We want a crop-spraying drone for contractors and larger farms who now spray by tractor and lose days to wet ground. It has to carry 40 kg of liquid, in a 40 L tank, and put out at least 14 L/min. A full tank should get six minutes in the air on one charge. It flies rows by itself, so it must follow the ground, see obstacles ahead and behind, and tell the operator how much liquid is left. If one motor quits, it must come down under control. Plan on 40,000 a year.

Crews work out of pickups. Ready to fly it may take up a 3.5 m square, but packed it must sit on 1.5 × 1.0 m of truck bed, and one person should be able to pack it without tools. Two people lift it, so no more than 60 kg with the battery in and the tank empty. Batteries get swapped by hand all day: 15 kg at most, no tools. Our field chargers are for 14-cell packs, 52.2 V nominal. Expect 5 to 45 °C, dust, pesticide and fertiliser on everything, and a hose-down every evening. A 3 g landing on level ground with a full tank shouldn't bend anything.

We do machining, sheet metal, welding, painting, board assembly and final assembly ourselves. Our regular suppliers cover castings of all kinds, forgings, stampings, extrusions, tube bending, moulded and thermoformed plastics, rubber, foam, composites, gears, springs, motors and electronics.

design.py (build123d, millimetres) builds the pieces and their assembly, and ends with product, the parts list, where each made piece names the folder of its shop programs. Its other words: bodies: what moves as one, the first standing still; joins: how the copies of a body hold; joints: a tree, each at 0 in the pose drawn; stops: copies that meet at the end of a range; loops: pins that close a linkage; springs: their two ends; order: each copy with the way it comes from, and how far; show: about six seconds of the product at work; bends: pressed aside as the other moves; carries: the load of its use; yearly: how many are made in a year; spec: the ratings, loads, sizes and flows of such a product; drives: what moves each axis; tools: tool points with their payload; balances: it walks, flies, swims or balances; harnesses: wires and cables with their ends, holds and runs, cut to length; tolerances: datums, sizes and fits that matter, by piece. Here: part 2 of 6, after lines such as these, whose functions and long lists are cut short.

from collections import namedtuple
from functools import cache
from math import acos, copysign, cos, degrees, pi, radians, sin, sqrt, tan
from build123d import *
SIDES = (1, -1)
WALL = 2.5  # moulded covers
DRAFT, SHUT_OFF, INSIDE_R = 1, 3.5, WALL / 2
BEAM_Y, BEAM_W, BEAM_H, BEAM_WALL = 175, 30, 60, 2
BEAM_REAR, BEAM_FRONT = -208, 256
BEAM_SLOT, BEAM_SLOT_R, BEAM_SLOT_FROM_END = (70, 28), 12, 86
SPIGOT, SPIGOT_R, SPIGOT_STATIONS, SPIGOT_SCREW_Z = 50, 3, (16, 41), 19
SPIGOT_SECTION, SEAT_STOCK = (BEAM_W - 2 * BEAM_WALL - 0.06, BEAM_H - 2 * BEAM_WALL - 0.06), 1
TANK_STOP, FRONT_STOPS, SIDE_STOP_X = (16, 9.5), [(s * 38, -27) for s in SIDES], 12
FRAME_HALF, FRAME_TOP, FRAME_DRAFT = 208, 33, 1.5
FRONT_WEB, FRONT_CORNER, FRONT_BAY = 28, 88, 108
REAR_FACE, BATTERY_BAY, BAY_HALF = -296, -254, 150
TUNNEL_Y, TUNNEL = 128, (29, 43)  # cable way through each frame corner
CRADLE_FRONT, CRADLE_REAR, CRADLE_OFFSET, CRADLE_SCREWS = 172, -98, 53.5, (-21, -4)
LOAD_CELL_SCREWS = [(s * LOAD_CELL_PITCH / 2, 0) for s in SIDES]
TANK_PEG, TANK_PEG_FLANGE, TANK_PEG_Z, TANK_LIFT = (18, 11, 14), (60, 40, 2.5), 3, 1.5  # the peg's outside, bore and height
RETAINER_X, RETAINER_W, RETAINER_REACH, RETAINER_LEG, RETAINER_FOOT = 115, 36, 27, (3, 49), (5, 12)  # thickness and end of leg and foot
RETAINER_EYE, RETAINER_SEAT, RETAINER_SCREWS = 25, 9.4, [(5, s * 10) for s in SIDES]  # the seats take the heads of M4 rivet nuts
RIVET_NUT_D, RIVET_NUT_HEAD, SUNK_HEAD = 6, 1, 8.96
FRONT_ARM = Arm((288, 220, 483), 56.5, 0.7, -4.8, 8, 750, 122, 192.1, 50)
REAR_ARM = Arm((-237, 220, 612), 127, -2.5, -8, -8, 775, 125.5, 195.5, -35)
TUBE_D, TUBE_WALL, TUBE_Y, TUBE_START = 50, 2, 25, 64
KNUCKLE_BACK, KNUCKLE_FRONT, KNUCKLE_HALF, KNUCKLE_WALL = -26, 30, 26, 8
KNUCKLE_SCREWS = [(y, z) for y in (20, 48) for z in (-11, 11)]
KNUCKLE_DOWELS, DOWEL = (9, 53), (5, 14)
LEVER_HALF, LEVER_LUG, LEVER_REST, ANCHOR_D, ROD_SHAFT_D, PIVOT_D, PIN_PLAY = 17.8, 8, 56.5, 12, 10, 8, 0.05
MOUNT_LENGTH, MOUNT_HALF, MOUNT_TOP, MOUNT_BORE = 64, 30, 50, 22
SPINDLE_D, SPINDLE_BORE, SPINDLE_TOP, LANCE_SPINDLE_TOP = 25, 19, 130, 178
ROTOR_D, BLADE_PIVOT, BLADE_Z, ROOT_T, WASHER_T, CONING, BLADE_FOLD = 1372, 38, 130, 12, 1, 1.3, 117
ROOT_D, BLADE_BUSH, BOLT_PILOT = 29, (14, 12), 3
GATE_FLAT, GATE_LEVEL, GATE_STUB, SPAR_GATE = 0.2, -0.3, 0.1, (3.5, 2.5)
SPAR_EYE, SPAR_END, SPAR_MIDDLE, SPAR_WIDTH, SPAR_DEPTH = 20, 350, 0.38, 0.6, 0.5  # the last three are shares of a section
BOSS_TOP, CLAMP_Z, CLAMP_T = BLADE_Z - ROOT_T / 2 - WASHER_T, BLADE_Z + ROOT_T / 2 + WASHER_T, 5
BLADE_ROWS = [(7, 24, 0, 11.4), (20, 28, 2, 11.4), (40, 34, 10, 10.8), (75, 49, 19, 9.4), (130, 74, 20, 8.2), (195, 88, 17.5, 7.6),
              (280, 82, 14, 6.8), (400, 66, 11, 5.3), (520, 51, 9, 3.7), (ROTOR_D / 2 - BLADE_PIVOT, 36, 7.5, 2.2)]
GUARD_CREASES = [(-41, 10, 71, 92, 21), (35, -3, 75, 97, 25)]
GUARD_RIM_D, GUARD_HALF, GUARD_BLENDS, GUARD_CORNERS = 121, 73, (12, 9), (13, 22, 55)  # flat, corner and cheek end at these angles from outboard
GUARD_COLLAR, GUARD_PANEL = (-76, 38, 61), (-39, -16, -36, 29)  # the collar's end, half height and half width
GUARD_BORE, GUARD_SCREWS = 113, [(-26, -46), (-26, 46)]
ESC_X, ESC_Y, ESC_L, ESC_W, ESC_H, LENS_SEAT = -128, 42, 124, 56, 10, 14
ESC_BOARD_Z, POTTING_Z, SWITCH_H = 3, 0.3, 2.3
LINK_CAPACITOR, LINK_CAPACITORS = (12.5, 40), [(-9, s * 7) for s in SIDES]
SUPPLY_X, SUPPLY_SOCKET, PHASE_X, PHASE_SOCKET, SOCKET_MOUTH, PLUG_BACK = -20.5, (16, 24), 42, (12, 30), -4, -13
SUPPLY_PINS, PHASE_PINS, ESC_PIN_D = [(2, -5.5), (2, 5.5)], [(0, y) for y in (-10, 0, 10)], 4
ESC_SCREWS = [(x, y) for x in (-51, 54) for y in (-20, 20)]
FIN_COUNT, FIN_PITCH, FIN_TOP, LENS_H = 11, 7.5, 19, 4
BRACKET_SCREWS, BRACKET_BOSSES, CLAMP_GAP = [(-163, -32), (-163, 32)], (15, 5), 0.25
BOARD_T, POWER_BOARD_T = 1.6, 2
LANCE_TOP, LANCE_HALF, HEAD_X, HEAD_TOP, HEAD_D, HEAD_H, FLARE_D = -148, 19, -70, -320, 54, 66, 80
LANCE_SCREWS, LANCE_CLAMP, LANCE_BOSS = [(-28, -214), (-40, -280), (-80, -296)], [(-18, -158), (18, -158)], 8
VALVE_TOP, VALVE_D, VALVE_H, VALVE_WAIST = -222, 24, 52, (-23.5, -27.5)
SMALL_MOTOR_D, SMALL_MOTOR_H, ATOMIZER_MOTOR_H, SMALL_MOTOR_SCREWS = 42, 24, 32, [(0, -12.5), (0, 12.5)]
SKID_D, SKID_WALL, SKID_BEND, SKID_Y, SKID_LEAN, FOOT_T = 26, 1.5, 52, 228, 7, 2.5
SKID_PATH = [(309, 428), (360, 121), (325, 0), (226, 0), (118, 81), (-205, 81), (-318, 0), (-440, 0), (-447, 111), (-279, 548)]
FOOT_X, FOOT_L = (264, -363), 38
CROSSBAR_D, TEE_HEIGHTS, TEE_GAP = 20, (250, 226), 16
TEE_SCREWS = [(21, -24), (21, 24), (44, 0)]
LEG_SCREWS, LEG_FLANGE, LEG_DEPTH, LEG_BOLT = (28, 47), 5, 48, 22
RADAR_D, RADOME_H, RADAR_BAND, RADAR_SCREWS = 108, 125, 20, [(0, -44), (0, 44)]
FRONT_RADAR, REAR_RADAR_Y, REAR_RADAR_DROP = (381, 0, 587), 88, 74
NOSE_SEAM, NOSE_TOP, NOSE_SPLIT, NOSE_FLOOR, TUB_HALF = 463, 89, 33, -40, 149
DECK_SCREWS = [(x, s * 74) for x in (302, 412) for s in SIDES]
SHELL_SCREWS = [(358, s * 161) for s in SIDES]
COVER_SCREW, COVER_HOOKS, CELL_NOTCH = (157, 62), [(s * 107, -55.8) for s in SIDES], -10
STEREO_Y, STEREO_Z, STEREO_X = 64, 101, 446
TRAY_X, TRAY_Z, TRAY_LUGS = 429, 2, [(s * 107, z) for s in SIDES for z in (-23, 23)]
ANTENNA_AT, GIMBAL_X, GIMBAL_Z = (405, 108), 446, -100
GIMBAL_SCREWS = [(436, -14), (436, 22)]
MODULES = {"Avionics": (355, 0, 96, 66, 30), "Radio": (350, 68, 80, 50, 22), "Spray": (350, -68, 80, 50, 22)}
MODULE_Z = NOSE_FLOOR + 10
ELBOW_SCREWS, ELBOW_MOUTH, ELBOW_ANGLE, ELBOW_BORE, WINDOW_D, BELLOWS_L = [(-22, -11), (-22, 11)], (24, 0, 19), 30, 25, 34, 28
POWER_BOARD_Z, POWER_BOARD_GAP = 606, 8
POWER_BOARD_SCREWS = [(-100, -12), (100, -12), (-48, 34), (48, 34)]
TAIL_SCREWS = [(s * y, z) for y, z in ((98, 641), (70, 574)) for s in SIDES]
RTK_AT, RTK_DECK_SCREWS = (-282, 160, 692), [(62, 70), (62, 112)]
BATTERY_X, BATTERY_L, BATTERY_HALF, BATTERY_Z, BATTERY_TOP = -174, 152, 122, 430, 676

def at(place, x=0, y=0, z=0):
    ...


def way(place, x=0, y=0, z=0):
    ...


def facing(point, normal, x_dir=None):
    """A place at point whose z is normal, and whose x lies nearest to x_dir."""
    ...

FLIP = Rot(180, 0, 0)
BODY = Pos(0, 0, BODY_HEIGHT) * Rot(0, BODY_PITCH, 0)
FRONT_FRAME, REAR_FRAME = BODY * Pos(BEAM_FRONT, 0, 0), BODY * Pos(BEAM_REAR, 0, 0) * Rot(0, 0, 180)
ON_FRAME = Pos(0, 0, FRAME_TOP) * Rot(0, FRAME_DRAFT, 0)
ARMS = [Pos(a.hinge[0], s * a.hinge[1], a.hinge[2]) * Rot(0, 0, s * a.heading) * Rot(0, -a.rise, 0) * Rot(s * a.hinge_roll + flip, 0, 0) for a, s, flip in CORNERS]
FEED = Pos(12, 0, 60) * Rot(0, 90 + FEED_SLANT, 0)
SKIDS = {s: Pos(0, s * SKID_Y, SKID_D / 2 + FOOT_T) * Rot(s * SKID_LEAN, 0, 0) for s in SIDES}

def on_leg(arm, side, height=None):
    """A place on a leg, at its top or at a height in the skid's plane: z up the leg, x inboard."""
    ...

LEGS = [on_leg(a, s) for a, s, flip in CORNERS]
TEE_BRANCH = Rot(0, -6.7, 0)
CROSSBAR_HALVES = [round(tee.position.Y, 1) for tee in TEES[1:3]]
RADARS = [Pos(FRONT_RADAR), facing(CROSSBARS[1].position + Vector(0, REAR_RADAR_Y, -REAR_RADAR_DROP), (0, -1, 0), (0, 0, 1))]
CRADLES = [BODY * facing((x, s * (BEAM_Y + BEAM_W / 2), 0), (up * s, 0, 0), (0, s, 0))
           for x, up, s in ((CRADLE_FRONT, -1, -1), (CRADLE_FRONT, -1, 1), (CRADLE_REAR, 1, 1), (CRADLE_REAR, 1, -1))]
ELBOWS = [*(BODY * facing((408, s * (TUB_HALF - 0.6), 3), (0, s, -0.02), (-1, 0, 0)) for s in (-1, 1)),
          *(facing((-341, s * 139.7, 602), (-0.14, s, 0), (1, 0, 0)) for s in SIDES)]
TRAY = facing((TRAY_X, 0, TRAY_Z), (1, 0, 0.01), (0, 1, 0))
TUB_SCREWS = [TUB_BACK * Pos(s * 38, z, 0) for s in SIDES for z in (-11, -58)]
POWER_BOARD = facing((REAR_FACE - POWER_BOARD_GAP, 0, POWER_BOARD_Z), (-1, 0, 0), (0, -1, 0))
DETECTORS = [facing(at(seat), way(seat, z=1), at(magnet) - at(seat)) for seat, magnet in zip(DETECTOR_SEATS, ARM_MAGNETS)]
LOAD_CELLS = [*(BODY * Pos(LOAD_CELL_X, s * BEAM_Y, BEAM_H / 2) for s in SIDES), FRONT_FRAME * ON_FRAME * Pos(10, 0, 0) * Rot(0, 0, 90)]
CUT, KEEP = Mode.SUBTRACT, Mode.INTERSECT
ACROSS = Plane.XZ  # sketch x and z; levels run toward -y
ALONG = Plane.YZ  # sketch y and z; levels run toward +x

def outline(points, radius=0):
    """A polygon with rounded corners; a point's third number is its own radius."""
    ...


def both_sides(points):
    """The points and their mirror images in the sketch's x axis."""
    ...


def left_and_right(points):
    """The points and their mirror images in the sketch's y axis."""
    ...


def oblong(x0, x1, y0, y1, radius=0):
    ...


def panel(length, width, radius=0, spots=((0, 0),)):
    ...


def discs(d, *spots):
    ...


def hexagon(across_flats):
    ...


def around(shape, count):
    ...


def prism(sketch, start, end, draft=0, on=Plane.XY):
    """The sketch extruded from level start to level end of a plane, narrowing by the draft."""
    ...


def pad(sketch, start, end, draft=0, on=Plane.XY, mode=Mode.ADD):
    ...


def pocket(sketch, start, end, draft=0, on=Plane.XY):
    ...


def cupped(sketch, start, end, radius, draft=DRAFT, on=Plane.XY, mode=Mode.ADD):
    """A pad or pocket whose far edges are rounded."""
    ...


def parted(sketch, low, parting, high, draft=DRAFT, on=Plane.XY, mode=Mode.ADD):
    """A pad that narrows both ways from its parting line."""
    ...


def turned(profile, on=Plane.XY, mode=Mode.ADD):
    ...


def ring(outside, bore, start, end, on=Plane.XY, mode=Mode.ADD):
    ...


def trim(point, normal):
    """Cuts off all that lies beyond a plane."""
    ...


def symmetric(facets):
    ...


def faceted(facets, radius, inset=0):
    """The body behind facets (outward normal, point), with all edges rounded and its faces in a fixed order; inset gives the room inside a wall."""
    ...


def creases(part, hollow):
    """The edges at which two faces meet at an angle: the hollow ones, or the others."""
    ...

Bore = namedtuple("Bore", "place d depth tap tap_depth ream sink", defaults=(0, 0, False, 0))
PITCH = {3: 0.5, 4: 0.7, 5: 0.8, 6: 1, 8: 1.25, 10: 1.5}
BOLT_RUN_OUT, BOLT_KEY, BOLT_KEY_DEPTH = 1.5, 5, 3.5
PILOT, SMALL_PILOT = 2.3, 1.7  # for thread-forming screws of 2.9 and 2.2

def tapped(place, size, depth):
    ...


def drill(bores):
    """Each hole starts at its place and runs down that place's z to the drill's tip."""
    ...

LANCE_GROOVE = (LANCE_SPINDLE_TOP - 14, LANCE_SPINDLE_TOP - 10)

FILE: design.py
BOLT_HEAD, BOLT_SHOULDER, BOLT_THREAD = (18, 4), (BLADE_BUSH[1] - PIN_PLAY, CLAMP_Z + CLAMP_T - BOSS_TOP + BOLT_PILOT), (8, 13)


def make_blade_bolt():
    (head, high), (shoulder, grip), (thread, long) = BOLT_HEAD, BOLT_SHOULDER, BOLT_THREAD
    with BuildPart() as bolt:
        turned([(0, high), (head / 2 - 1, high), (head / 2, high - 1), (head / 2, 0), (shoulder / 2, 0), (shoulder / 2, -grip), (thread / 2, -grip), (thread / 2, -grip - long), (0, -grip - long)])
        ring(thread, thread - 0.65 * PITCH[thread], -grip, -grip - BOLT_RUN_OUT, mode=CUT)
        pocket(hexagon(BOLT_KEY), high, high - BOLT_KEY_DEPTH)
    return bolt.part


def blade_point(row, hand, share, lift):
    """The point of a section at a share of its chord from the leading edge, lifted off the camber line."""
    x, chord, pitch, thick = row
    y, z = chord * (0.5 - 0.1 * min(x / 130, 1) - share), lift + 0.14 * chord * min(x / 130, 1) * (share * (1 - share) - 0.2)
    a = radians(pitch)
    return Vector(x, hand * (y * cos(a) - z * sin(a)), y * sin(a) + z * cos(a) + max(x - 20, 0) * tan(radians(CONING)))


def aerofoil(row, hand):
    shares = (0.02, 0.08, 0.2, 0.4, 0.6, 0.8, 1)
    half = [0.45 * s + row[3] * 1.3 * sqrt(s) * (1 - s) for s in shares]
    upper, lower = ([blade_point(row, hand, s, side * h) for s, h in zip(shares, half)] for side in SIDES)
    skin = Edge.make_spline([*upper[::-1], blade_point(row, hand, 0, 0), *lower], parameters=[*(-sqrt(s) for s in shares[::-1]), 0, *map(sqrt, shares)])
    return Face(Wire([skin, Edge.make_line(lower[-1], upper[-1])]))


def blade_stations(count=22):
    """Rows at even steps, on a fair curve through BLADE_ROWS."""
    first, last = BLADE_ROWS[0][0], BLADE_ROWS[-1][0]
    curve = Edge.make_spline([Vector(row[1:]) for row in BLADE_ROWS], parameters=[row[0] for row in BLADE_ROWS]).geom_adaptor()
    return [(x, *curve.Value(x).Coord()) for x in (first + (last - first) * k / (count - 1) for k in range(count))]


def spar_section(row, hand):
    angles = [radians(a) for a in range(0, 361, 30)]
    points = [blade_point(row, hand, SPAR_MIDDLE + SPAR_WIDTH / 2 * sin(a), SPAR_DEPTH / 2 * row[3] * cos(a) * (1 + sin(a) ** 2 / 2)) for a in angles[:-1]]
    return Face(Wire([Edge.make_spline(points, periodic=True, parameters=angles)]))


def blade_eye(d):
    """The eye round the bush, with a small flat where the gate is cut off."""
    parted(discs(d), -ROOT_T / 2, 0, ROOT_T / 2)
    pocket(discs(BLADE_BUSH[0]) + oblong(-d, GATE_FLAT - d / 2, -d, d), -ROOT_T, ROOT_T)


def make_spar(hand):
    """The blade's first shot, round the bush: its thick inner half is solid, yet each shot is thin enough to freeze without voids."""
    with BuildPart() as spar:
        loft([spar_section(row, hand) for row in blade_stations() if row[0] < SPAR_END])
        blade_eye(SPAR_EYE)
    return spar.part


def trimmed_spar(hand):
    """The spar as it goes into the second mould, with the stub of its gate."""
    flat, (width, depth) = GATE_FLAT - SPAR_EYE / 2, SPAR_GATE
    return make_spar(hand) + prism(oblong(flat - GATE_STUB, flat, -width / 2, width / 2), GATE_LEVEL, GATE_LEVEL + depth)


def make_ccw_spar():
    return make_spar(1)


def make_cw_spar():
    return make_spar(-1)


def whole_blade(hand):
    tip = BLADE_ROWS[-1][0]
    with BuildPart() as blade:
        loft([aerofoil(row, hand) for row in blade_stations()])
        lead, trail = (blade_point(BLADE_ROWS[-1], hand, share, 0).Y for share in (0.04, 0.96))
        pad(outline([(0, 99 * hand), (tip - 250, 99 * hand), (tip - 0.1, lead, 6), (tip - 0.1, trail, 6), (tip - 250, -99 * hand), (0, -99 * hand)]), -40, 40, mode=KEEP)
        blade_eye(ROOT_D)
    return blade.part


def make_blade(hand):
    with BuildPart() as blade:
        add(whole_blade(hand))
        add(trimmed_spar(hand), mode=CUT)
    return blade.part


def make_ccw_blade():
    return make_blade(1)


def make_cw_blade():
    return make_blade(-1)


def guard_rim(z):
    r, angles = GUARD_RIM_D / 2, (0, *GUARD_CORNERS, 180)
    arcs = [Edge.make_circle(r, start_angle=start, end_angle=end) for start, end in zip(angles, angles[1:])]
    return Face(Wire([*arcs, Edge.make_line((-r, 0), (r, 0))])).moved(Pos(0, 0, z))


def guard_crease(z, rise, r, reach, half):
    """Half a section: the bumper's flat, which leaves the parting face with draft, a straight cheek, and a round toward the arm."""
    corner = Vector(reach - half * tan(radians(2)), half)
    cheek = corner.normalized().rotate(Axis.Z, degrees(acos(r / corner.length))) * r
    with BuildLine(mode=Mode.PRIVATE) as crease:
        FilletPolyline((reach, 0), corner, cheek, radius=14)
        ThreePointArc(cheek, (0, r), (-r, 0))
        Line((-r, 0), (reach, 0))
    return Face(crease.wire()).moved(Pos(0, 0, z) * Rot(0, -rise, 0))


def guard_skin():
    """Lower cone, straight belt and shoulder."""
    with BuildPart() as skin:
        loft([guard_rim(-GUARD_HALF), *(guard_crease(*row) for row in GUARD_CREASES), guard_rim(GUARD_HALF)], ruled=True)
        for (z, rise, *sizes), radius in zip(GUARD_CREASES, GUARD_BLENDS):
            level = Plane(Pos(0, 0, z) * Rot(0, -rise, 0))
            fillet([edge for edge in skin.edges() if level.contains(edge @ 0.5, 0.01)], radius)
    return skin.part


def guard_room():
    with BuildPart() as room:
        Cylinder(GUARD_BORE / 2, 160)
        pad(oblong(-100, -20, -ESC_W / 2 - 1, ESC_W / 2 + 1, 2), -ESC_Y - ESC_H - 3, 0, -SHUT_OFF, ACROSS)
        pocket(discs(19, *GUARD_SCREWS), -60, -MOUNT_HALF, 2, ACROSS)
        for s in SIDES:
            pad(discs(79), s * (MOUNT_TOP - 0.5), s * 80)
    return room.part


GUARD_SEAT = MOUNT_HALF + 14


@cache
def make_left_guard():
    end, high, wide = GUARD_COLLAR
    skin, collar = guard_skin(), prism(oblong(end, -30, -high, high, 11), 0, -wide, SHUT_OFF, ACROSS)
    with BuildPart() as guard:
        add(skin)
        add(prism(oblong(*GUARD_PANEL, 4), -35, -80, -2, ACROSS) - skin.moved(Pos(0, -1.5, 0)), mode=CUT)
        add(collar.fillet(5, collar.edges().group_by(Axis.Y)[-1]))
        add(guard_room(), mode=CUT)
        pocket(discs(13, *GUARD_SCREWS), -75, 1 - GUARD_SEAT, 2, ACROSS)
        pocket(discs(5.2, *GUARD_SCREWS), 0, -75, on=ACROSS)
    return guard.part


def make_right_guard():
    with BuildPart() as guard:
        add(make_left_guard())
        mirror(about=Plane.XZ, mode=Mode.REPLACE)
    return guard.part


BRACKET_ENDS = (ESC_X - ESC_L / 2, ESC_X + ESC_L / 2)


def bracket_room(wall=2):
    inner, outer = BRACKET_ENDS
    with BuildPart() as room:
        for s in SIDES:
            pad(oblong(inner + wall, outer + 5, s * (15 + wall), s * (ESC_Y - wall), 1.5), 0, ESC_W / 2 - wall, DRAFT)
    return room.part


def make_controller_bracket():
    """One of two like halves that clamp the tube and carry a speed controller on each side."""
    (inner, outer), top = BRACKET_ENDS, ESC_W / 2
    with BuildPart() as bracket:
        pad(discs(TUBE_D + 5), inner, outer, on=ALONG)
        for s in SIDES:
            pad(outline([(s * 14.5, 0), (s * ESC_Y, 0), (s * ESC_Y, top), (s * 15.5, top, 2)]), inner, outer, on=ALONG)
        pad(oblong(inner, outer, -50, 50), 0, 40, DRAFT, mode=KEEP)
        add(bracket_room(), mode=CUT)
        pad(discs(11.6, *BRACKET_SCREWS), top - 1, 0, 0.6)
        screws = [(ESC_X + x, z) for x, z in ESC_SCREWS if z > 0]
        for s in SIDES:
            pad(panel(6, 9, 0, [(x, -s * (ESC_Y - 5.5)) for x, z in screws]), top - 1, 16.5, DRAFT)
            pocket(discs(PILOT, *screws), s * ESC_Y, s * (ESC_Y - 9), on=ACROSS)
            pocket(outline([(inner + 17, 0), (inner + 18, 16, 2), (outer + 1, 16), (outer + 1, 0)]), s * (ESC_Y - 4), s * ESC_Y, on=ACROSS)
        pocket(discs(TUBE_D), inner - 1, outer + 1, on=ALONG)
        for spot, d, boss in zip(BRACKET_SCREWS, (3.35, 4.5), BRACKET_BOSSES):
            pocket(discs(8.8, spot), top, boss, 0.6)
            pocket(discs(d, spot), 0, boss, 0.5)
        trim((0, 0, CLAMP_GAP), (0, 0, -1))
        pocket(panel(7, 16, 3.5, [(outer - 18 - 12 * k, s * 28) for k in range(3) for s in SIDES]), top - 2.5, top)
    return bracket.part


LED_X = ESC_SCREWS[0][0]
ESC_BOSS, ESC_BOSSES = (7.5, 11), [(x, y * 1.09) for x, y in ESC_SCREWS]


def controller_room():
    return prism(panel(ESC_L - 4, ESC_W - 4, 3), 0, ESC_H - 2, 3)


@cache
def make_controller_case():
    with BuildPart() as case:
        pad(panel(ESC_L, ESC_W, 5), 0, LENS_SEAT, 2)
        pocket(outline([(LED_X + 11, LENS_SEAT), (LED_X + 13, ESC_H), (ESC_L, ESC_H), (ESC_L, LENS_SEAT)]), -ESC_W, ESC_W, on=ACROSS)
        pad(panel(2.4, ESC_W - 2, 0, [(2 + FIN_PITCH * (k - FIN_COUNT // 2), 0) for k in range(FIN_COUNT)]), ESC_H, FIN_TOP, 3)
        for s in SIDES:
            trim((0, s * (ESC_W / 2 - 3.5), FIN_TOP), (0, s, 0.8))
        add(controller_room(), mode=CUT)
        pocket(panel(17, ESC_W - 6, 3, [(LED_X + 0.5, 0)]), ESC_H - 2, LENS_SEAT - 2, 3)
        for spots, top in ((ESC_BOSSES[:2], LENS_SEAT), (ESC_BOSSES[2:], ESC_H)):
            pad(panel(*ESC_BOSS, 3, spots), top - 1, 0, 1.5)
        pad(panel(60, 2.4, 0, [(10, s * (ESC_W / 2 - 2.4)) for s in SIDES]), ESC_H - 1, ESC_BOARD_Z + BOARD_T, 1.5)  # ledges for the board
        pocket(discs(4, *ESC_SCREWS), LENS_SEAT, 0, 1.5)
        pocket(panel(10, 25, 2, [(LED_X, 0)]), LENS_SEAT, LENS_SEAT - 2.5, 5)
    return case.part


def make_controller_lens():
    with BuildPart() as lens:
        pad(panel(18, ESC_W - 4, 5), 0, LENS_H, 3)
        fillet(lens.edges().group_by(Axis.Z)[-1], 1.5)
        pocket(panel(13, 30, 2), 0, LENS_H - 2, 3)
        pocket(discs(3.2, *((0, y) for x, y in ESC_SCREWS[:2])), 0, LENS_H)
    return lens.part


ESC_BOARD, SWITCH_X, GAP_PAD = (ESC_L - 6, ESC_W - 6), 16.5, (30, 38, 1.5)


def make_gap_pad():  # takes the transistors' heat to the fins; they squeeze it to 1.1
    with BuildPart() as gap_pad:
        pad(panel(*GAP_PAD[:2], 2, [(SWITCH_X, 0)]), ESC_H - 2 - GAP_PAD[2], ESC_H - 2)
    return gap_pad.part


def make_controller_board():
    (length, width), (near, y), (far, y) = ESC_BOARD, *ESC_BOSSES[1::2]
    clear, tongue = ESC_BOSS[0] / 2 + 0.25, y - ESC_BOSS[1] / 2 - 0.3
    with BuildPart() as board:
        pad(outline(both_sides([(-length / 2, tongue), (near + clear, tongue), (near + clear, width / 2), (far - clear, width / 2), (far - clear, tongue), (length / 2, tongue)]), 1.5), 0, BOARD_T)
        for middle, pins in ((SUPPLY_X, SUPPLY_PINS), (PHASE_X, PHASE_PINS)):
            pocket(discs(ESC_PIN_D, *pins), 0, BOARD_T, on=Pos(middle, 0, 0))
    return board.part


def make_controller_socket(x, size):
    with BuildPart() as socket:
        pad(panel(*size, 4, [(x, 0)]), ESC_BOARD_Z, SOCKET_MOUTH)
        pocket(panel(size[0] - 3, size[1] - 3, 2.5, [(x, 0)]), 0, SOCKET_MOUTH)
    return socket.part


def make_controller_plug(x, size):
    with BuildPart() as sealed_plug:
        pad(panel(size[0] - 3, size[1] - 3, 2.5, [(x, 0)]), 0, SOCKET_MOUTH)
        pad(panel(size[0], size[1] - 2, 2, [(x, 0)]), SOCKET_MOUTH, PLUG_BACK)
    return sealed_plug.part


def make_link_capacitor():
    d, length = LINK_CAPACITOR
    with BuildPart() as capacitor:
        turned([(0, 0), (d / 2, 0, 0.8), (d / 2, length, 0.8), (0, length)], Pos(0, 0, ESC_BOARD_Z - d / 2) * Location(ALONG))
        pad(panel(2, 1, 0, [(-1, s * 2.5) for s in SIDES]), ESC_BOARD_Z - d / 2, ESC_BOARD_Z)  # bent leads
    return capacitor.part


def make_potting():
    with BuildPart() as potting:
        add(controller_room())
        pad(panel(ESC_L, ESC_W), POTTING_Z, ESC_BOARD_Z, mode=KEEP)
        add([make_controller_case(), *(make_link_capacitor().moved(Pos(*spot, 0.02)) for spot in LINK_CAPACITORS)], mode=CUT)
        for x, size in ((SUPPLY_X, SUPPLY_SOCKET), (PHASE_X, PHASE_SOCKET)):
            pocket(panel(*size, 4, [(x, 0)]), 0, ESC_BOARD_Z)
        pocket(discs(5, *ESC_SCREWS), 0, ESC_BOARD_Z)
    return potting.part


# Lance and atomizer
HEAD_AXIS = Pos(HEAD_X, 0, HEAD_TOP)
HEAD_SCREW_Z, SHIELD_Z, SHIELD_SCREW_Z = 6, 40, 44
ATOMIZER_SOCKET, VALVE_LEAD = (11, 0), (-8, 0)


def lance_body(inset):
    """The lance as a whole, or with an inset the room in it."""
    i, collar = inset, HEAD_D / 2 + WALL + 0.2
    with BuildPart() as body:
        side_view = outline([(-17, -180), (17, -180), (20, -205), (18, -246), (-20, -252), (-42, -316), (-96, -316), (-96, -292), (-36, -200)], 7)
        parted(offset(side_view, -i, mode=Mode.PRIVATE) if i else side_view, i - LANCE_HALF, 0, LANCE_HALF - i, 4, ACROSS)
        fillet([e for e in body.edges() if abs(e.center().Y) > LANCE_HALF - i - 0.01], 4.5 - i)
        pad(discs(SPINDLE_D + 8 - 3.2 * i), LANCE_TOP + i, -190)
        turned([(0, 12 - i), (18 - i / 2, 12 - i), (collar - i, 3 - i / 2), (collar - i, -12 - i), (0, -12 - i)], HEAD_AXIS)
    return body.part


def make_lance(side):
    with BuildPart() as lance:
        add(lance_body(0))
        add(lance_body(WALL), mode=CUT)
        ring(SPINDLE_D + 2, SPINDLE_D - 1.8, 0.1 - LANCE_GROOVE[1], -0.1 - LANCE_GROOVE[0])  # rib in the spindle's groove
        pocket(discs(VALVE_D + 0.2), VALVE_TOP, VALVE_TOP - VALVE_H)
        parted(oblong(-13.5, 13.5, *(VALVE_TOP + z for z in VALVE_WAIST)), 2 - LANCE_HALF, 0, LANCE_HALF - 2, 0.6, ACROSS)
        pocket(discs(VALVE_D - 2), VALVE_TOP, VALVE_TOP - VALVE_H)
        pad(discs(9.8, *LANCE_SCREWS), -side * (LANCE_HALF - 1), 0, DRAFT, ACROSS)
        pocket(discs(6.4, *LANCE_SCREWS), -side * LANCE_HALF, -side * LANCE_BOSS, DRAFT, ACROSS)
        pad(panel(9, 7.5, 3.75, LANCE_CLAMP), 0, -side * LANCE_BOSS, DRAFT, ACROSS)
        pocket(discs(3.2 if side > 0 else PILOT, *LANCE_SCREWS, *LANCE_CLAMP), 0, -side * LANCE_BOSS, on=ACROSS)
        pocket(discs(3.2, (HEAD_X, HEAD_TOP - HEAD_SCREW_Z)), 0, -side * 40, on=ACROSS)
        trim((0, side * CLAMP_GAP, 0), (0, -side, 0))
    return lance.part


def make_left_lance():
    return make_lance(1)


def make_right_lance():
    return make_lance(-1)


# Head sizes run down from its top.
HEAD_HOLES = [Bore(FEED * Pos(0, 0, 30), 7.1, 20), *(Bore(facing((0, s * HEAD_D / 2, z), (0, s, 0)), d, 11) for s in SIDES for z, d in ((HEAD_SCREW_Z, PILOT), (SHIELD_SCREW_Z, 3.2)))]


def head_moulding():
    r = HEAD_D / 2
    with BuildPart() as head:
        turned([(0, 0), (r, 0, 1.5), (r + 0.6, HEAD_H - 13, 4), (FLARE_D / 2 - 0.2, HEAD_H - 6, 2), (FLARE_D / 2, HEAD_H), (FLARE_D / 2 - WALL, HEAD_H), (FLARE_D / 2 - WALL - 0.2, HEAD_H - 4.4, INSIDE_R),
                (r + 0.6 - WALL, HEAD_H - 11.4, 6), (r - WALL, WALL, INSIDE_R), (0, WALL)])
        pad(panel(5.2, 7, 0, [(0, s * 22) for s in SIDES]), WALL, HEAD_SCREW_Z + 3.2, DRAFT)
        pocket(discs(3.4, *SMALL_MOTOR_SCREWS), 0, WALL)
        pocket(discs(12.5, ATOMIZER_SOCKET) + discs(5, VALVE_LEAD), 0, WALL)
    return head.part


def make_atomizer_head():
    with BuildPart() as head:
        add(head_moulding())
        drill(HEAD_HOLES)
    return head.part


SHIELD_HOLES = [Bore(facing((0, s * 25, SHIELD_SCREW_Z), (0, s, 0)), PILOT, 12) for s in SIDES]


def shield_moulding():  # keeps the spray off the motor
    with BuildPart() as shield:
        turned([(3, SHIELD_Z - 3), (24.6, SHIELD_Z - 3), (24.7, SHIELD_Z - 0.5), (3, SHIELD_Z - 0.5)])
        pad(panel(5.7, 8, 1.5, [(0, s * 20.6) for s in SIDES]), SHIELD_Z - 0.5, SHIELD_SCREW_Z + 4, 0.6)
    return shield.part


def make_motor_shield():
    with BuildPart() as shield:
        add(shield_moulding())
        drill(SHIELD_HOLES)
    return shield.part


def flatted(d):
    """A shaft's section with its driving flat."""
    with BuildSketch() as section:
        Circle(d / 2)
        split(bisect_by=Plane.YZ.offset(d / 2 - 0.5), keep=Keep.BOTTOM)
    return section.sketch


SPRAY_Z = HEAD_H + 2


def make_spray_disc():
    with BuildPart() as disc:
        turned([(0, SPRAY_Z - 8), (4.8, SPRAY_Z - 8), (5, SPRAY_Z), (29, SPRAY_Z), (29, SPRAY_Z + 2), (0, SPRAY_Z + 2)])
        pad(around(oblong(17, 28.5, -0.5, 0.5), 18), SPRAY_Z, SPRAY_Z - 2)
        pocket(flatted(5.05), SPRAY_Z - 8, SPRAY_Z + 2)
    return disc.part


def make_toothed_disc():
    with BuildPart() as disc:
        pad(discs(70), SPRAY_Z + 2, SPRAY_Z + 4)
        pad(around(oblong(31.5, 34.5, -1, 1), 24), SPRAY_Z + 2, SPRAY_Z - 3, 2)
        pocket(flatted(5.05), SPRAY_Z + 2, SPRAY_Z + 4)
    return disc.part


# Frame
BEAM_SCREWS = [(end + inward * x, s * SPIGOT_SCREW_Z) for end, inward in zip((BEAM_REAR, BEAM_FRONT), SIDES) for x in SPIGOT_STATIONS for s in SIDES]
BEAM_SLOTS = [(BEAM_REAR + BEAM_SLOT_FROM_END, 0), (BEAM_FRONT - BEAM_SLOT_FROM_END, 0)]
HOSE_ELBOWS = [BODY * Pos(-70, s * BEAM_Y, -BEAM_H / 2) * Rot(0, 0, s * 90) * FLIP for s in SIDES]
HOSE_ELBOW_SCREWS = [(9, -16), (9, 16)]
RETAINERS = [BODY * Pos(RETAINER_X, s * BEAM_Y, -BEAM_H / 2) * Rot(0, 0, s * 90) * FLIP for s in SIDES]  # x runs outboard, z down from the beam


def beam_holes(side):
    body, k = BODY.inverse(), SIDES.index(side)
    return [*(Bore(facing((x, side * (BEAM_Y + BEAM_W / 2), z), (0, side, 0)), 6.4, BEAM_W + 4) for x, z in BEAM_SCREWS),
            *(Bore(body * cradle * facing((0, y, 0), (1, 0, 0)), RIVET_NUT_D, 6) for cradle in CRADLES if cradle.position.Y * side > 0 for y in CRADLE_SCREWS),
            *(Bore(body * RETAINERS[k] * Pos(*spot), RIVET_NUT_D, 6) for spot in RETAINER_SCREWS),
            *(Bore(body * LOAD_CELLS[k] * Pos(*spot), PILOT, 5) for spot in LOAD_CELL_SCREWS),
            *(Bore(body * HOSE_ELBOWS[k] * Pos(*spot), PILOT, 5) for spot in HOSE_ELBOW_SCREWS)]


def make_beam(side):
    with BuildPart() as beam:
        pad(panel(BEAM_W, BEAM_H, 3, [(side * BEAM_Y, 0)]), BEAM_REAR, BEAM_FRONT, on=ALONG)
        pocket(panel(BEAM_W - 2 * BEAM_WALL, BEAM_H - 2 * BEAM_WALL, 1, [(side * BEAM_Y, 0)]), BEAM_REAR, BEAM_FRONT, on=ALONG)
        pocket(panel(*BEAM_SLOT, BEAM_SLOT_R, BEAM_SLOTS), -side * BEAM_Y, -side * (BEAM_Y - BEAM_W), on=ACROSS)
        drill(beam_holes(side))
    return beam.part


def make_left_beam():
    return make_beam(1)


def make_right_beam():
    return make_beam(-1)


RETAINER_BASE, EYE_Z = RETAINER_FOOT[0], TANK_PEG_Z + TANK_PEG[0] / 2 + TANK_LIFT - RETAINER_EYE / 2
RETAINER_HOLES = [Bore(facing((-RETAINER_REACH, 0, -BEAM_H / 2 - EYE_Z), (-1, 0, 0)), RETAINER_EYE, 12),
                  *(Bore(Pos(*spot, RETAINER_BASE), 4.5, 7, sink=SUNK_HEAD) for spot in RETAINER_SCREWS)]


def retainer_section():
    """An angle whose foot lies under the beam; its leg stands between beam and tank."""
    (leg, high), toe = RETAINER_LEG, RETAINER_FOOT[1]
    face, back = -RETAINER_REACH, leg - RETAINER_REACH
    return outline([(face, -high), (back, -high), (back, 0, 3), (toe, 0), (toe, RETAINER_BASE), (face, RETAINER_BASE, 5)], 1)

def make_tank_retainer():
    with BuildPart() as retainer:
        pad(retainer_section(), -RETAINER_W / 2, RETAINER_W / 2, on=ACROSS)
        pocket(discs(RETAINER_SEAT, *RETAINER_SCREWS), 0, RIVET_NUT_HEAD)
        drill(RETAINER_HOLES)
    return retainer.part


SPIGOTS, TUNNELS, TUNNEL_R = [(s * BEAM_Y, 0) for s in SIDES], [(s * TUNNEL_Y, 0) for s in SIDES], 10


def frame_seats(frame, corners):
    """The slanted seats for knuckles and legs; z points out of the frame."""
    own = frame.inverse()
    return [own * seat for k in corners for seat in (ARMS[k] * facing((KNUCKLE_BACK, 0, 0), (1, 0, 0), (0, 1, 0)), LEGS[k] * Pos(0, 0, LEG_FLANGE) * FLIP)]


def frame_block(frame, corners, section):
    """What both forgings share: two spigots for the beams and the four seats, all with stock for the mill."""
    with BuildPart() as block:
        pad(section, 0, 110, FRAME_DRAFT, ALONG)
        for seat in frame_seats(frame, corners):
            trim(at(seat, z=SEAT_STOCK), way(seat, z=1))
        pad(panel(BEAM_W + 3, BEAM_H + 3, 6, SPIGOTS), 0, -SPIGOT, 3, ALONG)
        pocket(panel(20, 28, 6, SPIGOTS), -SPIGOT, 0, 3, ALONG)
    return block.part


def finished_frame(forging, frame, corners, holes):
    with BuildPart() as piece:
        add(forging)
        pocket(panel(BEAM_W + 8, BEAM_H + 8, 0, SPIGOTS) - panel(*SPIGOT_SECTION, SPIGOT_R, SPIGOTS), -SPIGOT, 0, on=ALONG)
        for seat in frame_seats(frame, corners):
            trim(at(seat), way(seat, z=1))
        pocket(panel(*TUNNEL, TUNNEL_R, TUNNELS), 0, 110, on=ALONG)
        drill(holes)
    return piece.part


def frame_hollow(frame, corners, sketch, depth):
    """A pocket from the beams' side that leaves metal for the threads behind each seat."""
    own = frame.inverse()
    with BuildPart() as hollow:
        pad(sketch, 0, depth, 3, ALONG)
        for k in corners:
            trim(at(own * ARMS[k], KNUCKLE_BACK - 13), way(own * ARMS[k], x=1))
            trim(at(own * LEGS[k], z=LEG_FLANGE + 11), way(own * LEGS[k], z=-1))
    return hollow.part


def frame_holes(frame, corners):
    own = frame.inverse()
    return [*(tapped(facing((-x, s * (BEAM_Y + 13), z * SPIGOT_SCREW_Z), (0, s, 0)), 6, 28) for x in SPIGOT_STATIONS for s in SIDES for z in SIDES),
            *(Bore(own * ARMS[k] * facing((KNUCKLE_BACK, y, 0), (1, 0, 0)), DOWEL[0], DOWEL[1] / 2 + 2.5, ream=True) for k in corners for y in KNUCKLE_DOWELS),
            *(tapped(own * ARMS[k] * facing((KNUCKLE_BACK, y, z), (1, 0, 0)), 6, 13.5) for k in corners for y, z in KNUCKLE_SCREWS),
            *(tapped(own * LEGS[k] * Pos(x, 0, LEG_FLANGE) * FLIP, 6, 13) for k in corners for x in LEG_SCREWS),
            *(tapped(own * DETECTORS[k], 3, 7) for k in corners)]


FRONT_FRAME_HOLES = [*frame_holes(FRONT_FRAME, (0, 1)), *(tapped(FRONT_FRAME.inverse() * BODY * place, 4, 10) for place in TUB_SCREWS),
                     *(tapped(FRONT_FRAME.inverse() * LOAD_CELLS[2] * Pos(*spot), 3, 7) for spot in LOAD_CELL_SCREWS)]
RTK_DECK_SEATS = {s: [REAR_FRAME * ON_FRAME * Pos(x, -s * y, 0) for x, y in RTK_DECK_SCREWS] for s in SIDES}
SOCKET_SEATS = [REAR_FRAME * ON_FRAME * Pos(x, s * 38, 0) for x in (67, 86) for s in SIDES]
RTK_LEADS = [REAR_FRAME * ON_FRAME * Pos(82, -s * 135, 0) for s in SIDES]
REAR_FRAME_HOLES = [*frame_holes(REAR_FRAME, (2, 3)), *(Bore(REAR_FRAME.inverse() * place, 10, 16) for place in RTK_LEADS), *(tapped(REAR_FRAME.inverse() * place, 3, 11) for place in (
    *(facing((REAR_FACE, y, z), (-1, 0, 0)) for y, z in TAIL_SCREWS), *(POWER_BOARD * Pos(x, y, -POWER_BOARD_GAP) for x, y in POWER_BOARD_SCREWS),
    *RTK_DECK_SEATS[1], *RTK_DECK_SEATS[-1])), *(tapped(REAR_FRAME.inverse() * place, 4, 8) for place in SOCKET_SEATS)]


def front_hollow():
    return frame_hollow(FRONT_FRAME, (0, 1), panel(46, 86, 10, [(s * 133, -14) for s in SIDES]), FRONT_CORNER - 5)


def front_frame_forging():
    with BuildPart() as frame:
        add(frame_block(FRONT_FRAME, (0, 1), outline(left_and_right([(FRAME_HALF, FRAME_TOP), (FRAME_HALF, -53), (184, -63), (102, -63), (92, -55)]), 8)))
        trim((FRONT_CORNER, 0, 0), (1, 0, 0))
        pocket(outline(both_sides([(0, FRONT_BAY - 1, 3), (70, FRONT_BAY + 1)])), -100, 10, on=Pos(FRONT_WEB, 0, NOSE_SPLIT) * facing((0, 0, 0), (-0.02, 0, 1), (1, 0, 0)))
        for y0, y1 in ((-104, -43), (-33, 33), (43, 104)):
            pocket(oblong(y0, y1, -47, 28, 8), 0, FRONT_WEB - 5, 3, ALONG)
        pad(discs(TANK_STOP[0] + 3, *FRONT_STOPS), FRONT_WEB - 5, 0, 3, ALONG)
        add(front_hollow(), mode=CUT)
    return frame.part


def make_front_frame():
    return finished_frame(front_frame_forging(), FRONT_FRAME, (0, 1), FRONT_FRAME_HOLES)


def battery_bay():
    return prism(outline(both_sides([(BATTERY_BAY, BAY_HALF - 1.5, 4), (-190, BAY_HALF)])), 500, 700, on=REAR_FRAME.inverse())


def rear_hollow():
    return frame_hollow(REAR_FRAME, (2, 3), oblong(-154.5, 154.5, -60, 28.5, 10), 110) & prism(oblong(REAR_FACE + 5.5, 0, -200, 200), 500, 700, on=REAR_FRAME.inverse())


def rear_frame_forging():
    with BuildPart() as frame:
        add(frame_block(REAR_FRAME, (2, 3), oblong(-FRAME_HALF, FRAME_HALF, -64, FRAME_TOP, 8)))
        trim(at(REAR_FRAME.inverse(), REAR_FACE), way(REAR_FRAME.inverse(), x=-1))
        add(battery_bay(), mode=CUT)
        add(rear_hollow(), mode=CUT)
    return frame.part


def make_rear_frame():
    return finished_frame(rear_frame_forging(), REAR_FRAME, (2, 3), REAR_FRAME_HOLES)


CRADLE_BACK, CRADLE_SEAT, CRADLE_TIP, CRADLE_HALF = 6, 30.55, 76, 36
CRADLE_HOLES = [Bore(facing((CRADLE_BACK, y, 0), (1, 0, 0)), 4.5, 8) for y in CRADLE_SCREWS]
CRADLE_CELLS = [[(4, 7), (21, 11), (4, 22)], [(25, 12), (36, 14.4), (53, 14.2), (39, 21), (31, 29), (4, 25)], [(5, 28), (29.5, 31.5), (27.5, 50), (19, 58)],
                [(20.5, 61), (27.5, 54), (30, 70), (36, 81.5)]]


def cradle_moulding():
    x, low, high = CRADLE_TIP, CRADLE_OFFSET - CRADLE_HALF, CRADLE_OFFSET + CRADLE_HALF
    with BuildPart() as cradle:
        parted(outline([(1, -28), (CRADLE_BACK, -28), (CRADLE_BACK, 4, 5), (36, low - 5.5, 20), (x, low - 6), (x, high + 6), (46, high + 5.5, 29), (19.5, 66, 20), (1, 26)], 2), -8, 0, 8)
        for s in SIDES:
            pocket(outline([(CRADLE_SEAT, low, 30), (x + 4, low - 1), (x + 4, high + 1), (CRADLE_SEAT, high, 30)]), s * 8, 0, DRAFT)
            for cell in CRADLE_CELLS:
                pocket(outline(cell, 1), s * 8, s * 1.5, DRAFT)
    return cradle.part


def make_cradle():
    with BuildPart() as cradle:
        add(cradle_moulding())
        drill(CRADLE_HOLES)
    return cradle.part


GUIDE_FACE, GUIDE_SEAT, GUIDE_SLEEVE = BATTERY_HALF + 0.5, BEAM_Y - BEAM_W / 2, (9, 6.2, 4)
GUIDE_SCREWS = [(p.X, p.Z) for p in (at(BODY, x, 0, z) for x, z in BEAM_SCREWS[:2])]


def make_battery_guide(side):
    x, low, high = BATTERY_X, BATTERY_Z - 4, BATTERY_TOP - 12
    face, web, rim, seat = (-side * y for y in (GUIDE_FACE, GUIDE_FACE + 3, BAY_HALF - 3, GUIDE_SEAT))
    with BuildPart() as guide:
        pad(oblong(x - 38, x + 38, low, high, 5), face, web, DRAFT, ACROSS)
        for z0, z1, rows in ((low, 570, 4), (630, high, 1)):
            pad(oblong(x - 38, x + 38, z0, z1, 5), face, rim, DRAFT, ACROSS)
            step = (z1 - z0 - 3) / rows
            cupped(panel(34.5, step - 2, 3, [(x + s * 18.2, z0 + 1.5 + step * (k + 0.5)) for s in SIDES for k in range(rows)]), rim, web, INSIDE_R, DRAFT, ACROSS, CUT)
        pad(discs(16.6, *GUIDE_SCREWS), web, seat, 0.6, ACROSS)
        pocket(discs(11.6, *GUIDE_SCREWS), face, seat + side * GUIDE_SLEEVE[2], 0.6, ACROSS)
        pocket(discs(GUIDE_SLEEVE[0] + 0.1, *GUIDE_SCREWS), face, seat, on=ACROSS)
        pad(oblong(x - 30, x + 30, low, BATTERY_Z), face, face + side * 14, 0.6, ACROSS)  # ledge
        pad(oblong(x + 14, x + 18, BATTERY_Z - 1, high - 6, 1.5), face, face + side * 5, DRAFT, ACROSS)  # rail
    return guide.part


def make_left_guide():
    return make_battery_guide(1)


def make_right_guide():
    return make_battery_guide(-1)


# Landing gear
def skid_hole(arm):
    return Bore(SKIDS[1].inverse() * on_leg(arm, 1) * facing((0, SKID_D / 2, -LEG_BOLT), (0, 1, 0)), 6.5, SKID_D + 4)


SKID_HOLES = [skid_hole(FRONT_ARM), skid_hole(REAR_ARM)]


def make_skid():
    with BuildPart() as skid:
        with BuildLine() as path:
            FilletPolyline(*[(x, 0, z) for x, z in SKID_PATH], radius=SKID_BEND)
        with BuildSketch(Plane(path.wire() @ 0, z_dir=path.wire() % 0)):
            Circle(SKID_D / 2)
            Circle(SKID_D / 2 - SKID_WALL, mode=CUT)
        sweep(path=path.wire())
        drill(SKID_HOLES)
    return skid.part


LEG_BRACKET_HOLES = [Bore(facing((0, 18, -LEG_BOLT), (0, 1, 0)), 5.5, 40)]


def leg_bracket_casting():
    with BuildPart() as bracket:
        pad(discs(35), LEG_FLANGE, -LEG_DEPTH, 1.5)
        pad(outline(both_sides([(0, 15), (LEG_SCREWS[1] + 10, 13, 6)])), LEG_FLANGE, 0, 2)
        gussets = prism(panel(48, 4, 0, [(30, s * 9.5) for s in SIDES]), 0, -40, 1.5)
        add(gussets & prism(outline([(0, 1), (54, 1), (54, -2), (14, -39), (0, -39)]), -20, 20, on=ACROSS))
        pocket(discs(SKID_D - 0.4), -LEG_DEPTH, 0, 1.3)
        pocket(discs(7, *((x, 0) for x in LEG_SCREWS)), 0, LEG_FLANGE, 3)
    return bracket.part


def make_leg_bracket():
    with BuildPart() as bracket:
        add(leg_bracket_casting())
        pocket(discs(SKID_D + 0.2), -LEG_DEPTH, 0)
        drill(LEG_BRACKET_HOLES)
    return bracket.part


TEE_BOSS, TEE_LENGTH = (7, 7, 14.5), 54
TEE_SPOTS = [*TEE_SCREWS[:2], tuple(at(TEE_BRANCH, TEE_SCREWS[2][0]))[::2]]


def make_tee_half(side):
    branch = TEE_BRANCH * Rot(0, 90, 0)
    with BuildPart() as tee:
        Cylinder(SKID_D / 2 + 3, 62)
        pad(discs(CROSSBAR_D + 6), 0, TEE_LENGTH, on=branch)
        pad(outline([(10, -30), (24, -30, 4), (42, 4), (24, 30, 4), (10, 30)]), 0, -side * 3, DRAFT, ACROSS)
        for spot, high in zip(TEE_SPOTS, TEE_BOSS):
            pad(discs(7.5, spot), 0, -side * high, DRAFT, ACROSS)
        Cylinder(SKID_D / 2, 64, mode=CUT)
        pocket(discs(CROSSBAR_D + 0.3), 0, TEE_LENGTH, on=branch)
        pocket(discs(3.2 if side > 0 else PILOT, *TEE_SPOTS), -20, 20, on=ACROSS)
        trim((0, side * CLAMP_GAP, 0), (0, -side, 0))
    return tee.part


def make_tee_cap():
    return make_tee_half(1)


def make_tee_base():
    return make_tee_half(-1)


def crossbar_holes(half):
    return [Bore(facing((CROSSBAR_D / 2, 0, s * (half - TEE_SCREWS[2][0])), (1, 0, 0)), 3.4, CROSSBAR_D + 3) for s in SIDES]


def make_crossbar(half):
    with BuildPart() as bar:
        ring(CROSSBAR_D, CROSSBAR_D - 2 * SKID_WALL, TEE_GAP - half, half - TEE_GAP)
        drill(crossbar_holes(half))
    return bar.part


def make_front_crossbar():
    return make_crossbar(CROSSBAR_HALVES[0])


def make_rear_crossbar():
    return make_crossbar(CROSSBAR_HALVES[1])


FOOT_SCREW_Z, CLAMP_HALF = SKID_D / 2 + 6, 5.5


def make_foot():
    with BuildPart() as foot:
        pad(discs(SKID_D + 2 * FOOT_T), -FOOT_L / 2, FOOT_L / 2, on=ALONG)
        pad(outline(left_and_right([(15, 12), (5, FOOT_SCREW_Z + 5, 3)])), -CLAMP_HALF, CLAMP_HALF, on=ACROSS)
        pocket(discs(SKID_D), -FOOT_L, FOOT_L, on=ALONG)
        pocket(oblong(-1, 1, 0, 30), -FOOT_L, FOOT_L, on=ALONG)
        pocket(discs(3.2, (0, FOOT_SCREW_Z)), -10, 10, on=ACROSS)
    return foot.part


HANGER_T, HANGER_SCREW_X, HANGER_SCREW_PITCH = 4, REAR_RADAR_DROP + 17, 12


def hanger_holes(wide):
    """The clamp's screw holes, then its seat."""
    return [*(Bore(facing((HANGER_SCREW_X, CLAMP_HALF, -HANGER_SCREW_PITCH * (k + 0.5)), (0, 1, 0)), 3.4, 14) for k in range(1 + wide)), Bore(Pos(REAR_RADAR_DROP, 0, 0), CROSSBAR_D, 32)]


def hanger_moulding(wide):
    """Hangs the rear radar from the crossbar: the wide one carries its base, the narrow one steadies its dome."""
    bar, clamp = (REAR_RADAR_DROP, 0), HANGER_SCREW_PITCH * (1 + wide)
    with BuildPart() as hanger:
        pad(outline(both_sides([(REAR_RADAR_DROP, 11), (38, 36) if wide else (0, 9)])), 0, -HANGER_T, DRAFT)
        pad(discs(RADAR_D + 2 if wide else 26), 0, -HANGER_T, DRAFT)
        pad(discs(CROSSBAR_D + 7, bar), 0, -clamp, DRAFT)
        pad(oblong(REAR_RADAR_DROP, HANGER_SCREW_X + 5, -CLAMP_HALF - 0.05, CLAMP_HALF + 0.05, 1), 0, -clamp, 0.6)
        pocket(discs(CROSSBAR_D - 0.3, bar), -clamp, 0, 0.6)
        pocket(oblong(REAR_RADAR_DROP, 110, -1.2, 1.2), -clamp, 0, 0.6)
        if wide:
            pocket(discs(68), -HANGER_T, 0, DRAFT)
            pocket(discs(4.5, *RADAR_SCREWS), -HANGER_T, 0)
        else:
            pad(discs(15), -HANGER_T, -clamp, DRAFT)
            pocket(discs(9), 0, 3 - clamp, DRAFT)
    return hanger.part


def make_radar_hanger(wide=True):
    with BuildPart() as hanger:
        add(hanger_moulding(wide))
        drill(hanger_holes(wide))
    return hanger.part


def make_dome_hanger():
    return make_radar_hanger(False)


def make_radome():
    r = RADAR_D / 2
    with BuildPart() as dome:
        turned([(r, 0), (r - 2, RADOME_H - 1, 6), (0, RADOME_H), (0, RADOME_H - 2), (r - 4, RADOME_H - 3, 4), (r - 2, 0)])
    return dome.part


# Nose. Facets are (outward normal, a point on it).
SHELL_FACETS = symmetric([((0, 0, 1), (0, 0, NOSE_TOP)), ((0.09, 1, 0.55), (NOSE_SEAM, 138, NOSE_TOP)), ((0.16, 1, 0.05), (NOSE_SEAM, 154, NOSE_SPLIT)),
                          ((-1, 0, 0.08), (216, 0, NOSE_SPLIT)), ((1, 0, 0), (500, 0, 0)), ((0, 0, -1), (0, 0, 0))])
TANK_NOTCH = symmetric([((1, 0, -0.03), (286, 0, NOSE_SPLIT)), ((1, 0.96, -0.04), (286, 80, NOSE_SPLIT)), ((-1, 0, 0), (150, 0, 0)), ((0, 0, 1), (0, 0, 140)), ((0, 0, -1), (0, 0, -20))])
SHELL_HOLES = [Bore(facing((NOSE_SEAM, s * COVER_SCREW[0], COVER_SCREW[1]), (1, 0, 0)), PILOT, 9) for s in SIDES]


def nose_skin(inset=0):
    return faceted(SHELL_FACETS, 8, inset) - faceted(TANK_NOTCH, 14, -inset)


def shell_notches():  # for the front load cell's lead and the two arm detectors
    lead_way = outline([(CELL_NOTCH - 6, 25), (CELL_NOTCH - 4, NOSE_SPLIT + 7, 3), (CELL_NOTCH + 4, NOSE_SPLIT + 7, 3), (CELL_NOTCH + 6, 25)])
    return [prism(lead_way, 280, 292, on=ALONG), *(prism(oblong(11, 27, -8.5, 8.5), -5, 6.5, 7.5, BODY.inverse() * detector) for detector in DETECTORS[:2])]


def shell_moulding():
    y, z = COVER_SCREW
    with BuildPart() as shell:
        add(nose_skin())
        for s in SIDES:
            pad(outline([(NOSE_SEAM + 2, s * 140), (NOSE_SEAM + 2, s * (y + 4)), (NOSE_SEAM - 11, s * (y + 4), 3), (NOSE_SEAM - 24, s * 140)]), z - 3.5, z + 3.5, 2)
        add(nose_skin(WALL) - prism(discs(12.5, *SHELL_SCREWS), NOSE_TOP, NOSE_SPLIT - 1, 0.6), mode=CUT)
        trim((0, 0, NOSE_SPLIT), (0, 0, -1))
        trim((NOSE_SEAM, 0, 0), (1, 0, 0))
        pocket(discs(8, *SHELL_SCREWS), NOSE_TOP, NOSE_SPLIT + WALL, 0.6)
        pocket(discs(3.2, *SHELL_SCREWS), NOSE_SPLIT, NOSE_TOP)
        pad(discs(6.5, *DECK_SCREWS), NOSE_TOP - 1, NOSE_TOP - 9, DRAFT)
        pocket(discs(PILOT, *DECK_SCREWS), NOSE_TOP, NOSE_TOP - 9)
        add(shell_notches(), mode=CUT)
        pocket(oblong(312, 448, -68, 68, 6), NOSE_TOP, NOSE_TOP - WALL)
    return shell.part


def make_nose_shell():
    with BuildPart() as shell:
        add(shell_moulding())
        drill(SHELL_HOLES)
    return shell.part


SHELL_GATE = (301, 0)
RADAR_SEAT = BODY.inverse() * RADARS[0]


def deck_humps(inset=0):
    """The radar's pedestal and the hoods of the upper stereo cameras."""
    i = inset
    with BuildPart() as humps:
        turned([(0, -i), (RADAR_D / 2 + 3 - i, -i, 3.6 - i), (RADAR_D / 2 + 13 - i, -40), (0, -40)], RADAR_SEAT)
        for s in SIDES:
            arch = outline([(s * STEREO_Y + y, *rest) for y, *rest in left_and_right([(13 - i, NOSE_TOP - 5), (11.5 - i, STEREO_Z + 11.5 - i, 11 - i)])])
            add(prism(arch, STEREO_X - i, 410, on=ALONG) & prism(outline([(413 + 1.5 * i, 84), (450, 84), (450, 120), (440 + 1.5 * i, 120)]), -90, 90, on=ACROSS))
        trim((0, 0, NOSE_TOP), (0, 0, -1))
    return humps.part


def make_radar_deck():
    with BuildPart() as deck:
        pad(oblong(290, 456, -84, 84, 8), NOSE_TOP, NOSE_TOP + 2, DRAFT)
        add(deck_humps())
        fillet([edge for edge in creases(deck.part, True) if edge.length > 60], 2)
        add(deck_humps(WALL), mode=CUT)
        for d, spots in ((69, [(0, 0)]), (5, RADAR_SCREWS)):
            pocket(discs(d, *((p.X, p.Y) for p in (at(RADAR_SEAT, x, y, -WALL / 2) for x, y in spots))), NOSE_TOP, 130)
        pocket(discs(3.2, *DECK_SCREWS), NOSE_TOP, NOSE_TOP + 3)
        pocket(discs(10, SHELL_GATE), NOSE_TOP, NOSE_TOP + 0.7, 30)  # clears the stub of the shell's gate
        pocket(discs(15, *((s * STEREO_Y, STEREO_Z) for s in SIDES)), STEREO_X - WALL, STEREO_X, on=ALONG)
    return deck.part


TUB_ENDS = [((0, 0, -1), (0, 0, NOSE_FLOOR)), ((0, 0, 1), (0, 0, 60)), ((1, 0, 0), (500, 0, 0))]
TUB_NARROW = symmetric([((-1, 0, -0.02), (BEAM_FRONT + FRONT_WEB, 0, NOSE_SPLIT)), ((0, 1, -0.02), (0, FRONT_BAY - 3, NOSE_SPLIT)), *TUB_ENDS])
TUB_WIDE = symmetric([((-1, 0, -0.02), (BEAM_FRONT + FRONT_CORNER + 1, 0, NOSE_SPLIT)), ((0, 1, -0.02), (0, TUB_HALF, NOSE_SPLIT)), ((0, 1, -0.7), (0, TUB_HALF - 1, -21)), *TUB_ENDS])
MODULE_SCREWS = [(x + s * (length / 2 + 5), y) for x, y, length, width, high in MODULES.values() for s in SIDES]
CAMERA_LEADS = (450, 4)
TUB_HOLES = [*(Bore(place * FLIP, 4.5, 6) for place in TUB_SCREWS), *(Bore(TRAY * Pos(*lug), SMALL_PILOT, 11) for lug in TRAY_LUGS)]


def elbow_window(elbow):
    for d, spot in ((WINDOW_D, (0, 0)), *((3.5, screw) for screw in ELBOW_SCREWS)):
        x, y, z = at(elbow, *spot, -WALL / 2)
        pocket(discs(d, (x, z)), -y - 5, 5 - y, on=ACROSS)


def tub_skin(inset=0):
    return faceted(TUB_NARROW, 5, inset) + faceted(TUB_WIDE, 5, inset)


def trunk_window(side):
    corner = BEAM_FRONT + FRONT_CORNER
    return prism(outline([(side * 110, 40), (side * 114, -20, 6), (side * 140, -20, 6), (side * 144, 40)]), corner - 5, corner + 5.5, on=ALONG)


def tub_moulding():
    floor, corner = NOSE_FLOOR + WALL, BEAM_FRONT + FRONT_CORNER
    with BuildPart() as tub:
        add(tub_skin())
        pad(outline(both_sides([(corner + 6, 171, 3), (NOSE_SEAM, 153.5)])), NOSE_SPLIT, NOSE_SPLIT - WALL)
        fillet([edge for edge in creases(tub.part, True) if edge.length > 60 and abs(edge.center().Z - NOSE_SPLIT + WALL) < 0.1], INSIDE_R)
        pad(discs(6.5, *SHELL_SCREWS), NOSE_SPLIT, NOSE_SPLIT - 8, DRAFT)
        add(tub_skin(WALL), mode=CUT)
        trim((0, 0, NOSE_SPLIT), (0, 0, 1))
        for y, z in COVER_HOOKS:  # chins, whose tongues enter the front cover's hooks
            pad(oblong(NOSE_SEAM - 2.8, NOSE_SEAM + 1, y - 22, y + 22), NOSE_FLOOR + 1, z - 1.5, 0.6)
        trim((NOSE_SEAM, 0, 0), (1, 0, 0))
        for y, z in COVER_HOOKS:
            pad(panel(28.4, 3.6, 1, [(y, z + 0.4)]), NOSE_SEAM - 1, NOSE_SEAM + 9, DRAFT, ALONG)
        # posts for the cable board's tray, bosses for modules and gimbal
        pad(panel(9, 6, 1, [(TRAY_X - 4.1, y) for y, z in TRAY_LUGS[::2]]), floor, NOSE_SPLIT - 2, 0.57)
        pad(discs(6.5, *MODULE_SCREWS, *GIMBAL_SCREWS), floor, MODULE_Z, DRAFT)
        pocket(discs(PILOT, *MODULE_SCREWS), floor, MODULE_Z)
        pocket(discs(PILOT, *GIMBAL_SCREWS, *SHELL_SCREWS), NOSE_FLOOR, NOSE_SPLIT)
        pocket(discs(8.2, *((ANTENNA_AT[0], s * ANTENNA_AT[1]) for s in SIDES)), NOSE_FLOOR, floor)
        pocket(panel(11, 22, 5.5, [CAMERA_LEADS]), NOSE_FLOOR, floor)
        for s, elbow in zip(SIDES, ELBOWS):
            add(trunk_window(s), mode=CUT)
            elbow_window(BODY.inverse() * elbow)
    return tub.part


def make_nose_tub():
    with BuildPart() as tub:
        add(tub_moulding())
        drill(TUB_HOLES)
    return tub.part
